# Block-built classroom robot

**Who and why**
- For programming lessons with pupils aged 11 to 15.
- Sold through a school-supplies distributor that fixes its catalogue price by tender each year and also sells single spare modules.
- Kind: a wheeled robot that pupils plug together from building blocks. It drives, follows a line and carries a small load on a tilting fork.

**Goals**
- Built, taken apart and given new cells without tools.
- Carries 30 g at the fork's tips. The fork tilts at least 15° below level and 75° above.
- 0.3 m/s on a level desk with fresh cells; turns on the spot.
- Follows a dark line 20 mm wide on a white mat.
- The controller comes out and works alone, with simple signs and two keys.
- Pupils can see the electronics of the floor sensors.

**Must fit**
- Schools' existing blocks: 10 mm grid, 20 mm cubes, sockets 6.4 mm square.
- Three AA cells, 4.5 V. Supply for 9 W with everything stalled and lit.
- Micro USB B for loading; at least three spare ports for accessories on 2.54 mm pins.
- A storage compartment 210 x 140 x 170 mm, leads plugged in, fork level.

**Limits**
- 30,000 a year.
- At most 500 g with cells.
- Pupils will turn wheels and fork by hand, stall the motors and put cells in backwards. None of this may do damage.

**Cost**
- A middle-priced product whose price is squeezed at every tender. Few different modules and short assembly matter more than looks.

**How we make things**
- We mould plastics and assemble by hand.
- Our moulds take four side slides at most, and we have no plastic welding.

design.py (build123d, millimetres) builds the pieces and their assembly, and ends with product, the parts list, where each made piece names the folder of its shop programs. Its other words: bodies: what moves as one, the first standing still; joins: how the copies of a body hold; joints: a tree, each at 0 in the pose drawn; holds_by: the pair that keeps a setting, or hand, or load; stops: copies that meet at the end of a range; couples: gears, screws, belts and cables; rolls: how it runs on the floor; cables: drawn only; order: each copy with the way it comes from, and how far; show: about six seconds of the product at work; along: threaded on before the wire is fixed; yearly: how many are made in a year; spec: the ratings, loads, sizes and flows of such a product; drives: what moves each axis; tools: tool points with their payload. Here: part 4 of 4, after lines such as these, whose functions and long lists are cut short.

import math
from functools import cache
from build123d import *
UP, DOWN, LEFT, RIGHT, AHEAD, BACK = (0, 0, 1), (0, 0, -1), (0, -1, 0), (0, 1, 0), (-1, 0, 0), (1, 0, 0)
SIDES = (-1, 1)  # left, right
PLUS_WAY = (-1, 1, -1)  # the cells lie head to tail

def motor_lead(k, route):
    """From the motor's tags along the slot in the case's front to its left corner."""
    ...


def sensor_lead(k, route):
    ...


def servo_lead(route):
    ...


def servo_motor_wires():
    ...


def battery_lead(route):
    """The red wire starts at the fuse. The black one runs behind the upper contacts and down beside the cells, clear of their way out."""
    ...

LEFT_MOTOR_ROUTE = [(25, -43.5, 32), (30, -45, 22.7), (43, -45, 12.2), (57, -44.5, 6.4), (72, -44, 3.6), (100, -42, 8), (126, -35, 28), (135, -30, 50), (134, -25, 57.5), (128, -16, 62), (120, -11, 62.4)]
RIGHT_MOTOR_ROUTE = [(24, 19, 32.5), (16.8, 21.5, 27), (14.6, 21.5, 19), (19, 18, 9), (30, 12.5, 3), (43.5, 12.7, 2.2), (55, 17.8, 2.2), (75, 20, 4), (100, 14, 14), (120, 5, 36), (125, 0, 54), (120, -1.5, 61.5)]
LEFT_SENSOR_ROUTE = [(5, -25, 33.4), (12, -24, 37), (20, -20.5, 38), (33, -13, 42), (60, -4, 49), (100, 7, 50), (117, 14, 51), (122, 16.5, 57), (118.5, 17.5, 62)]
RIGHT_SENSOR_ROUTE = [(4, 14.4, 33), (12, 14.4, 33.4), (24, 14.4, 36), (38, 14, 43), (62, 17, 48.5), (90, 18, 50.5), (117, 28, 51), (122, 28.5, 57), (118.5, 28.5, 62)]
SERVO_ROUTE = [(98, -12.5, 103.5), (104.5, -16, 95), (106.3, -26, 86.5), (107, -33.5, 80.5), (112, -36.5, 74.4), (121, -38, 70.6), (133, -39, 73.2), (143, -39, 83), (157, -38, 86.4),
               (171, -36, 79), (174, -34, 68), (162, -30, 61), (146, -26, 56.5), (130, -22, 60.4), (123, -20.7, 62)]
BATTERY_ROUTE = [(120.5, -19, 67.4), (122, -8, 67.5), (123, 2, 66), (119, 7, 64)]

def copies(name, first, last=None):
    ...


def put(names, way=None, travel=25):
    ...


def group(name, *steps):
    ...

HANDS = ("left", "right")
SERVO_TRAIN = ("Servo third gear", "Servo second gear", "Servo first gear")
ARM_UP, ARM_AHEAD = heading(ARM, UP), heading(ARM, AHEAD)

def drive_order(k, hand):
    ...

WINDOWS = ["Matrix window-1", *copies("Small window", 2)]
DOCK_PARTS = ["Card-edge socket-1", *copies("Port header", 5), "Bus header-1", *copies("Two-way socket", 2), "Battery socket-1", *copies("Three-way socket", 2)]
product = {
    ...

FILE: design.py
    # Rails. VBAT: 3 AA cells, 4.5 V, 2 A with everything stalled and lit. A resettable fuse in the box guards the lead wherever it is put; its XH plug fits only the two BATT sockets.
    # Behind the dock's BATT lie a second fuse and two MOSFETs back to back, which also block a reversed supply. Each press of the power key flips a latch that turns them on or off.
    # Nothing else feeds VBAT, so off stops all drives.
    # VSYS, 0.25 A, and 0.65 A with all LEDs white: VBAT through the card edge and a MOSFET; or USB 5 V, or the controller's own BATT socket, each by a fuse and a diode, and each shutting that MOSFET.
    # +3V3: one regulator on each board, 0.6 A; logic and the bus's pull-ups on the controller's, sensors on the dock's.
    # Left and right motor (0.4 A at stall): two MOSFET bridges on VBAT, ports M1 and M2, red and black leads. While the controller is reset, starts or loads, both ends of each motor lie on ground.
    # Servo (0.56 A at stall): VBAT and pulses from port P13, three-wire lead; on its own board an ATtiny10 reads the potentiometer and a bridge of four MOSFETs drives the motor by two wires,
    # through a resettable fuse of 0.25 A that cuts a stall off.
    # Left and right floor sensor (25 mA): +3V3 and analogue inputs P0 and P1, three-wire leads.
    "cables": [
        *motor_lead(0, LEFT_MOTOR_ROUTE), *motor_lead(1, RIGHT_MOTOR_ROUTE),
        *sensor_lead(0, LEFT_SENSOR_ROUTE), *sensor_lead(1, RIGHT_SENSOR_ROUTE),
        *servo_lead(SERVO_ROUTE), *servo_motor_wires(), *battery_lead(BATTERY_ROUTE),
    ],
    "order": [
        group("expansion board", put("Expansion board-1"), put(DOCK_PARTS, UP), put(["Power switch-1", "Power plunger-1"], UP), put("Power cap-1", LEFT)),
        put("Expansion base-1"), put("@expansion board", UP), put("Expansion top-1", UP), put(copies("Case screw", 13, 16), DOWN),
        group("controller board", put("Controller board-1"), put(["USB socket-1", "Battery socket-2"], DOWN), put(["Reset switch-1", "Reset plunger-1"], DOWN), put("Reset cap-1", AHEAD),
              *[put([f"Button switch-{k}", f"Button plunger-{k}"], UP) for k in (1, 2)], put(copies("Button cap", 2), UP)),
        group("controller", put("Controller top-1"), put(WINDOWS, DOWN), put("@controller board", DOWN), put("Controller base-1", DOWN), put(copies("Case screw", 7, 10), DOWN),  # built face down
              put("Controller cover-1", UP), put(copies("Case screw", 11, 12), DOWN)),
        put("@controller", AHEAD, 65),
        put(copies("Beam", 2), DOWN),
        *[step for k, hand in enumerate(HANDS, 1) for step in (*drive_order(k, hand), put(f"@{hand} drive", DOWN), put(f"Wheel adapter-{k}", (0, SIDES[k - 1], 0)), put(f"@{hand} wheel", (0, SIDES[k - 1], 0)))],
        group("column", put("Red cube-1"), put("Half cube-2", UP), put("Half cube-1", DOWN), put("Skid-1", DOWN), put("Red cube-2", AHEAD), put("@left sensor", LEFT), put("@right sensor", RIGHT),
              put("Flat block-1", UP), put("Flat block-2", RIGHT), put(copies("Sensor plug", 2), UP, 10)),
        put("@column", DOWN),
        put(copies("Post block", 2), UP),
        group("servo motor", put(["Servo motor-1", "Servo motor shaft-1"]), put("Servo pinion-1", RIGHT)),
        group("servo", put("Servo middle-1"), put("@servo motor", LEFT), put(["Potentiometer-1", "Potentiometer shaft-1"], LEFT), put("Servo board-1", LEFT), put("Servo cable clamp-1", LEFT), put("Servo pin-1", RIGHT),
              *[put(f"{piece}-1", RIGHT) for piece in (*SERVO_TRAIN[::-1], "Servo output gear", "Servo gear cover")], put("Servo cover-1", LEFT), put(copies("Servo screw", 4), LEFT, 30),
              put("Driven block-1", RIGHT), put("End screw-2", RIGHT), put("Idler block-1", LEFT), put("End screw-1", LEFT)),
        put("@servo", UP),
        group("fork", put("Red cube-4"), put("Red cube-5", RIGHT), put("Red cube-3", LEFT), put("Red cube-6", RIGHT), put("White cube-1", ARM_AHEAD), put("White cube-2", ARM_AHEAD),
              put("Red cube-7", LEFT), put("Red cube-8", RIGHT), put("Half cube-3", -ARM_UP), put("Flat block-5", -ARM_AHEAD)),
        put("@fork", ARM_AHEAD),
        put(copies("Flat block", 3, 4), BACK),
        *[group(f"spring contact {k}", put(plate), put(f"Cell spring-{k}", (0, 0, way))) for k, (plate, way) in enumerate(zip(("Bridge contact-1", "Bridge contact-2", "End contact-2"), PLUS_WAY), 1)],
        group("fused contact", put("End contact-1"), put("Battery fuse-1", UP)),
        group("battery box", put("Battery tray-1"), put("Grommet-1", DOWN), put("Battery cable clamp-1", BACK), put("@fused contact", BACK), *[put(f"@spring contact {k}", BACK) for k in (1, 2, 3)], put(copies("Cell", 3), BACK),
              put("Battery lid-1", BACK)),
        put("@battery box", BACK),
        put([*copies("Two-way plug", 2), "Battery plug-1", *copies("Three-way plug", 2), "Servo plug-1"], BACK, 15),
        put("Black cube-1", ARM_UP),
    ],
    "show": [
        {"move": {"roll": 120, "tilt": -12}, "seconds": 1.5},
        {"move": {"tilt": 50}, "seconds": 1.5},
        {"move": {"roll": 0}, "seconds": 1.5},
        {"move": {"tilt": 0}, "seconds": 1.5},
    ],
    "spec": {"grams": 450, "volts": 4.5, "watts": 9},
}
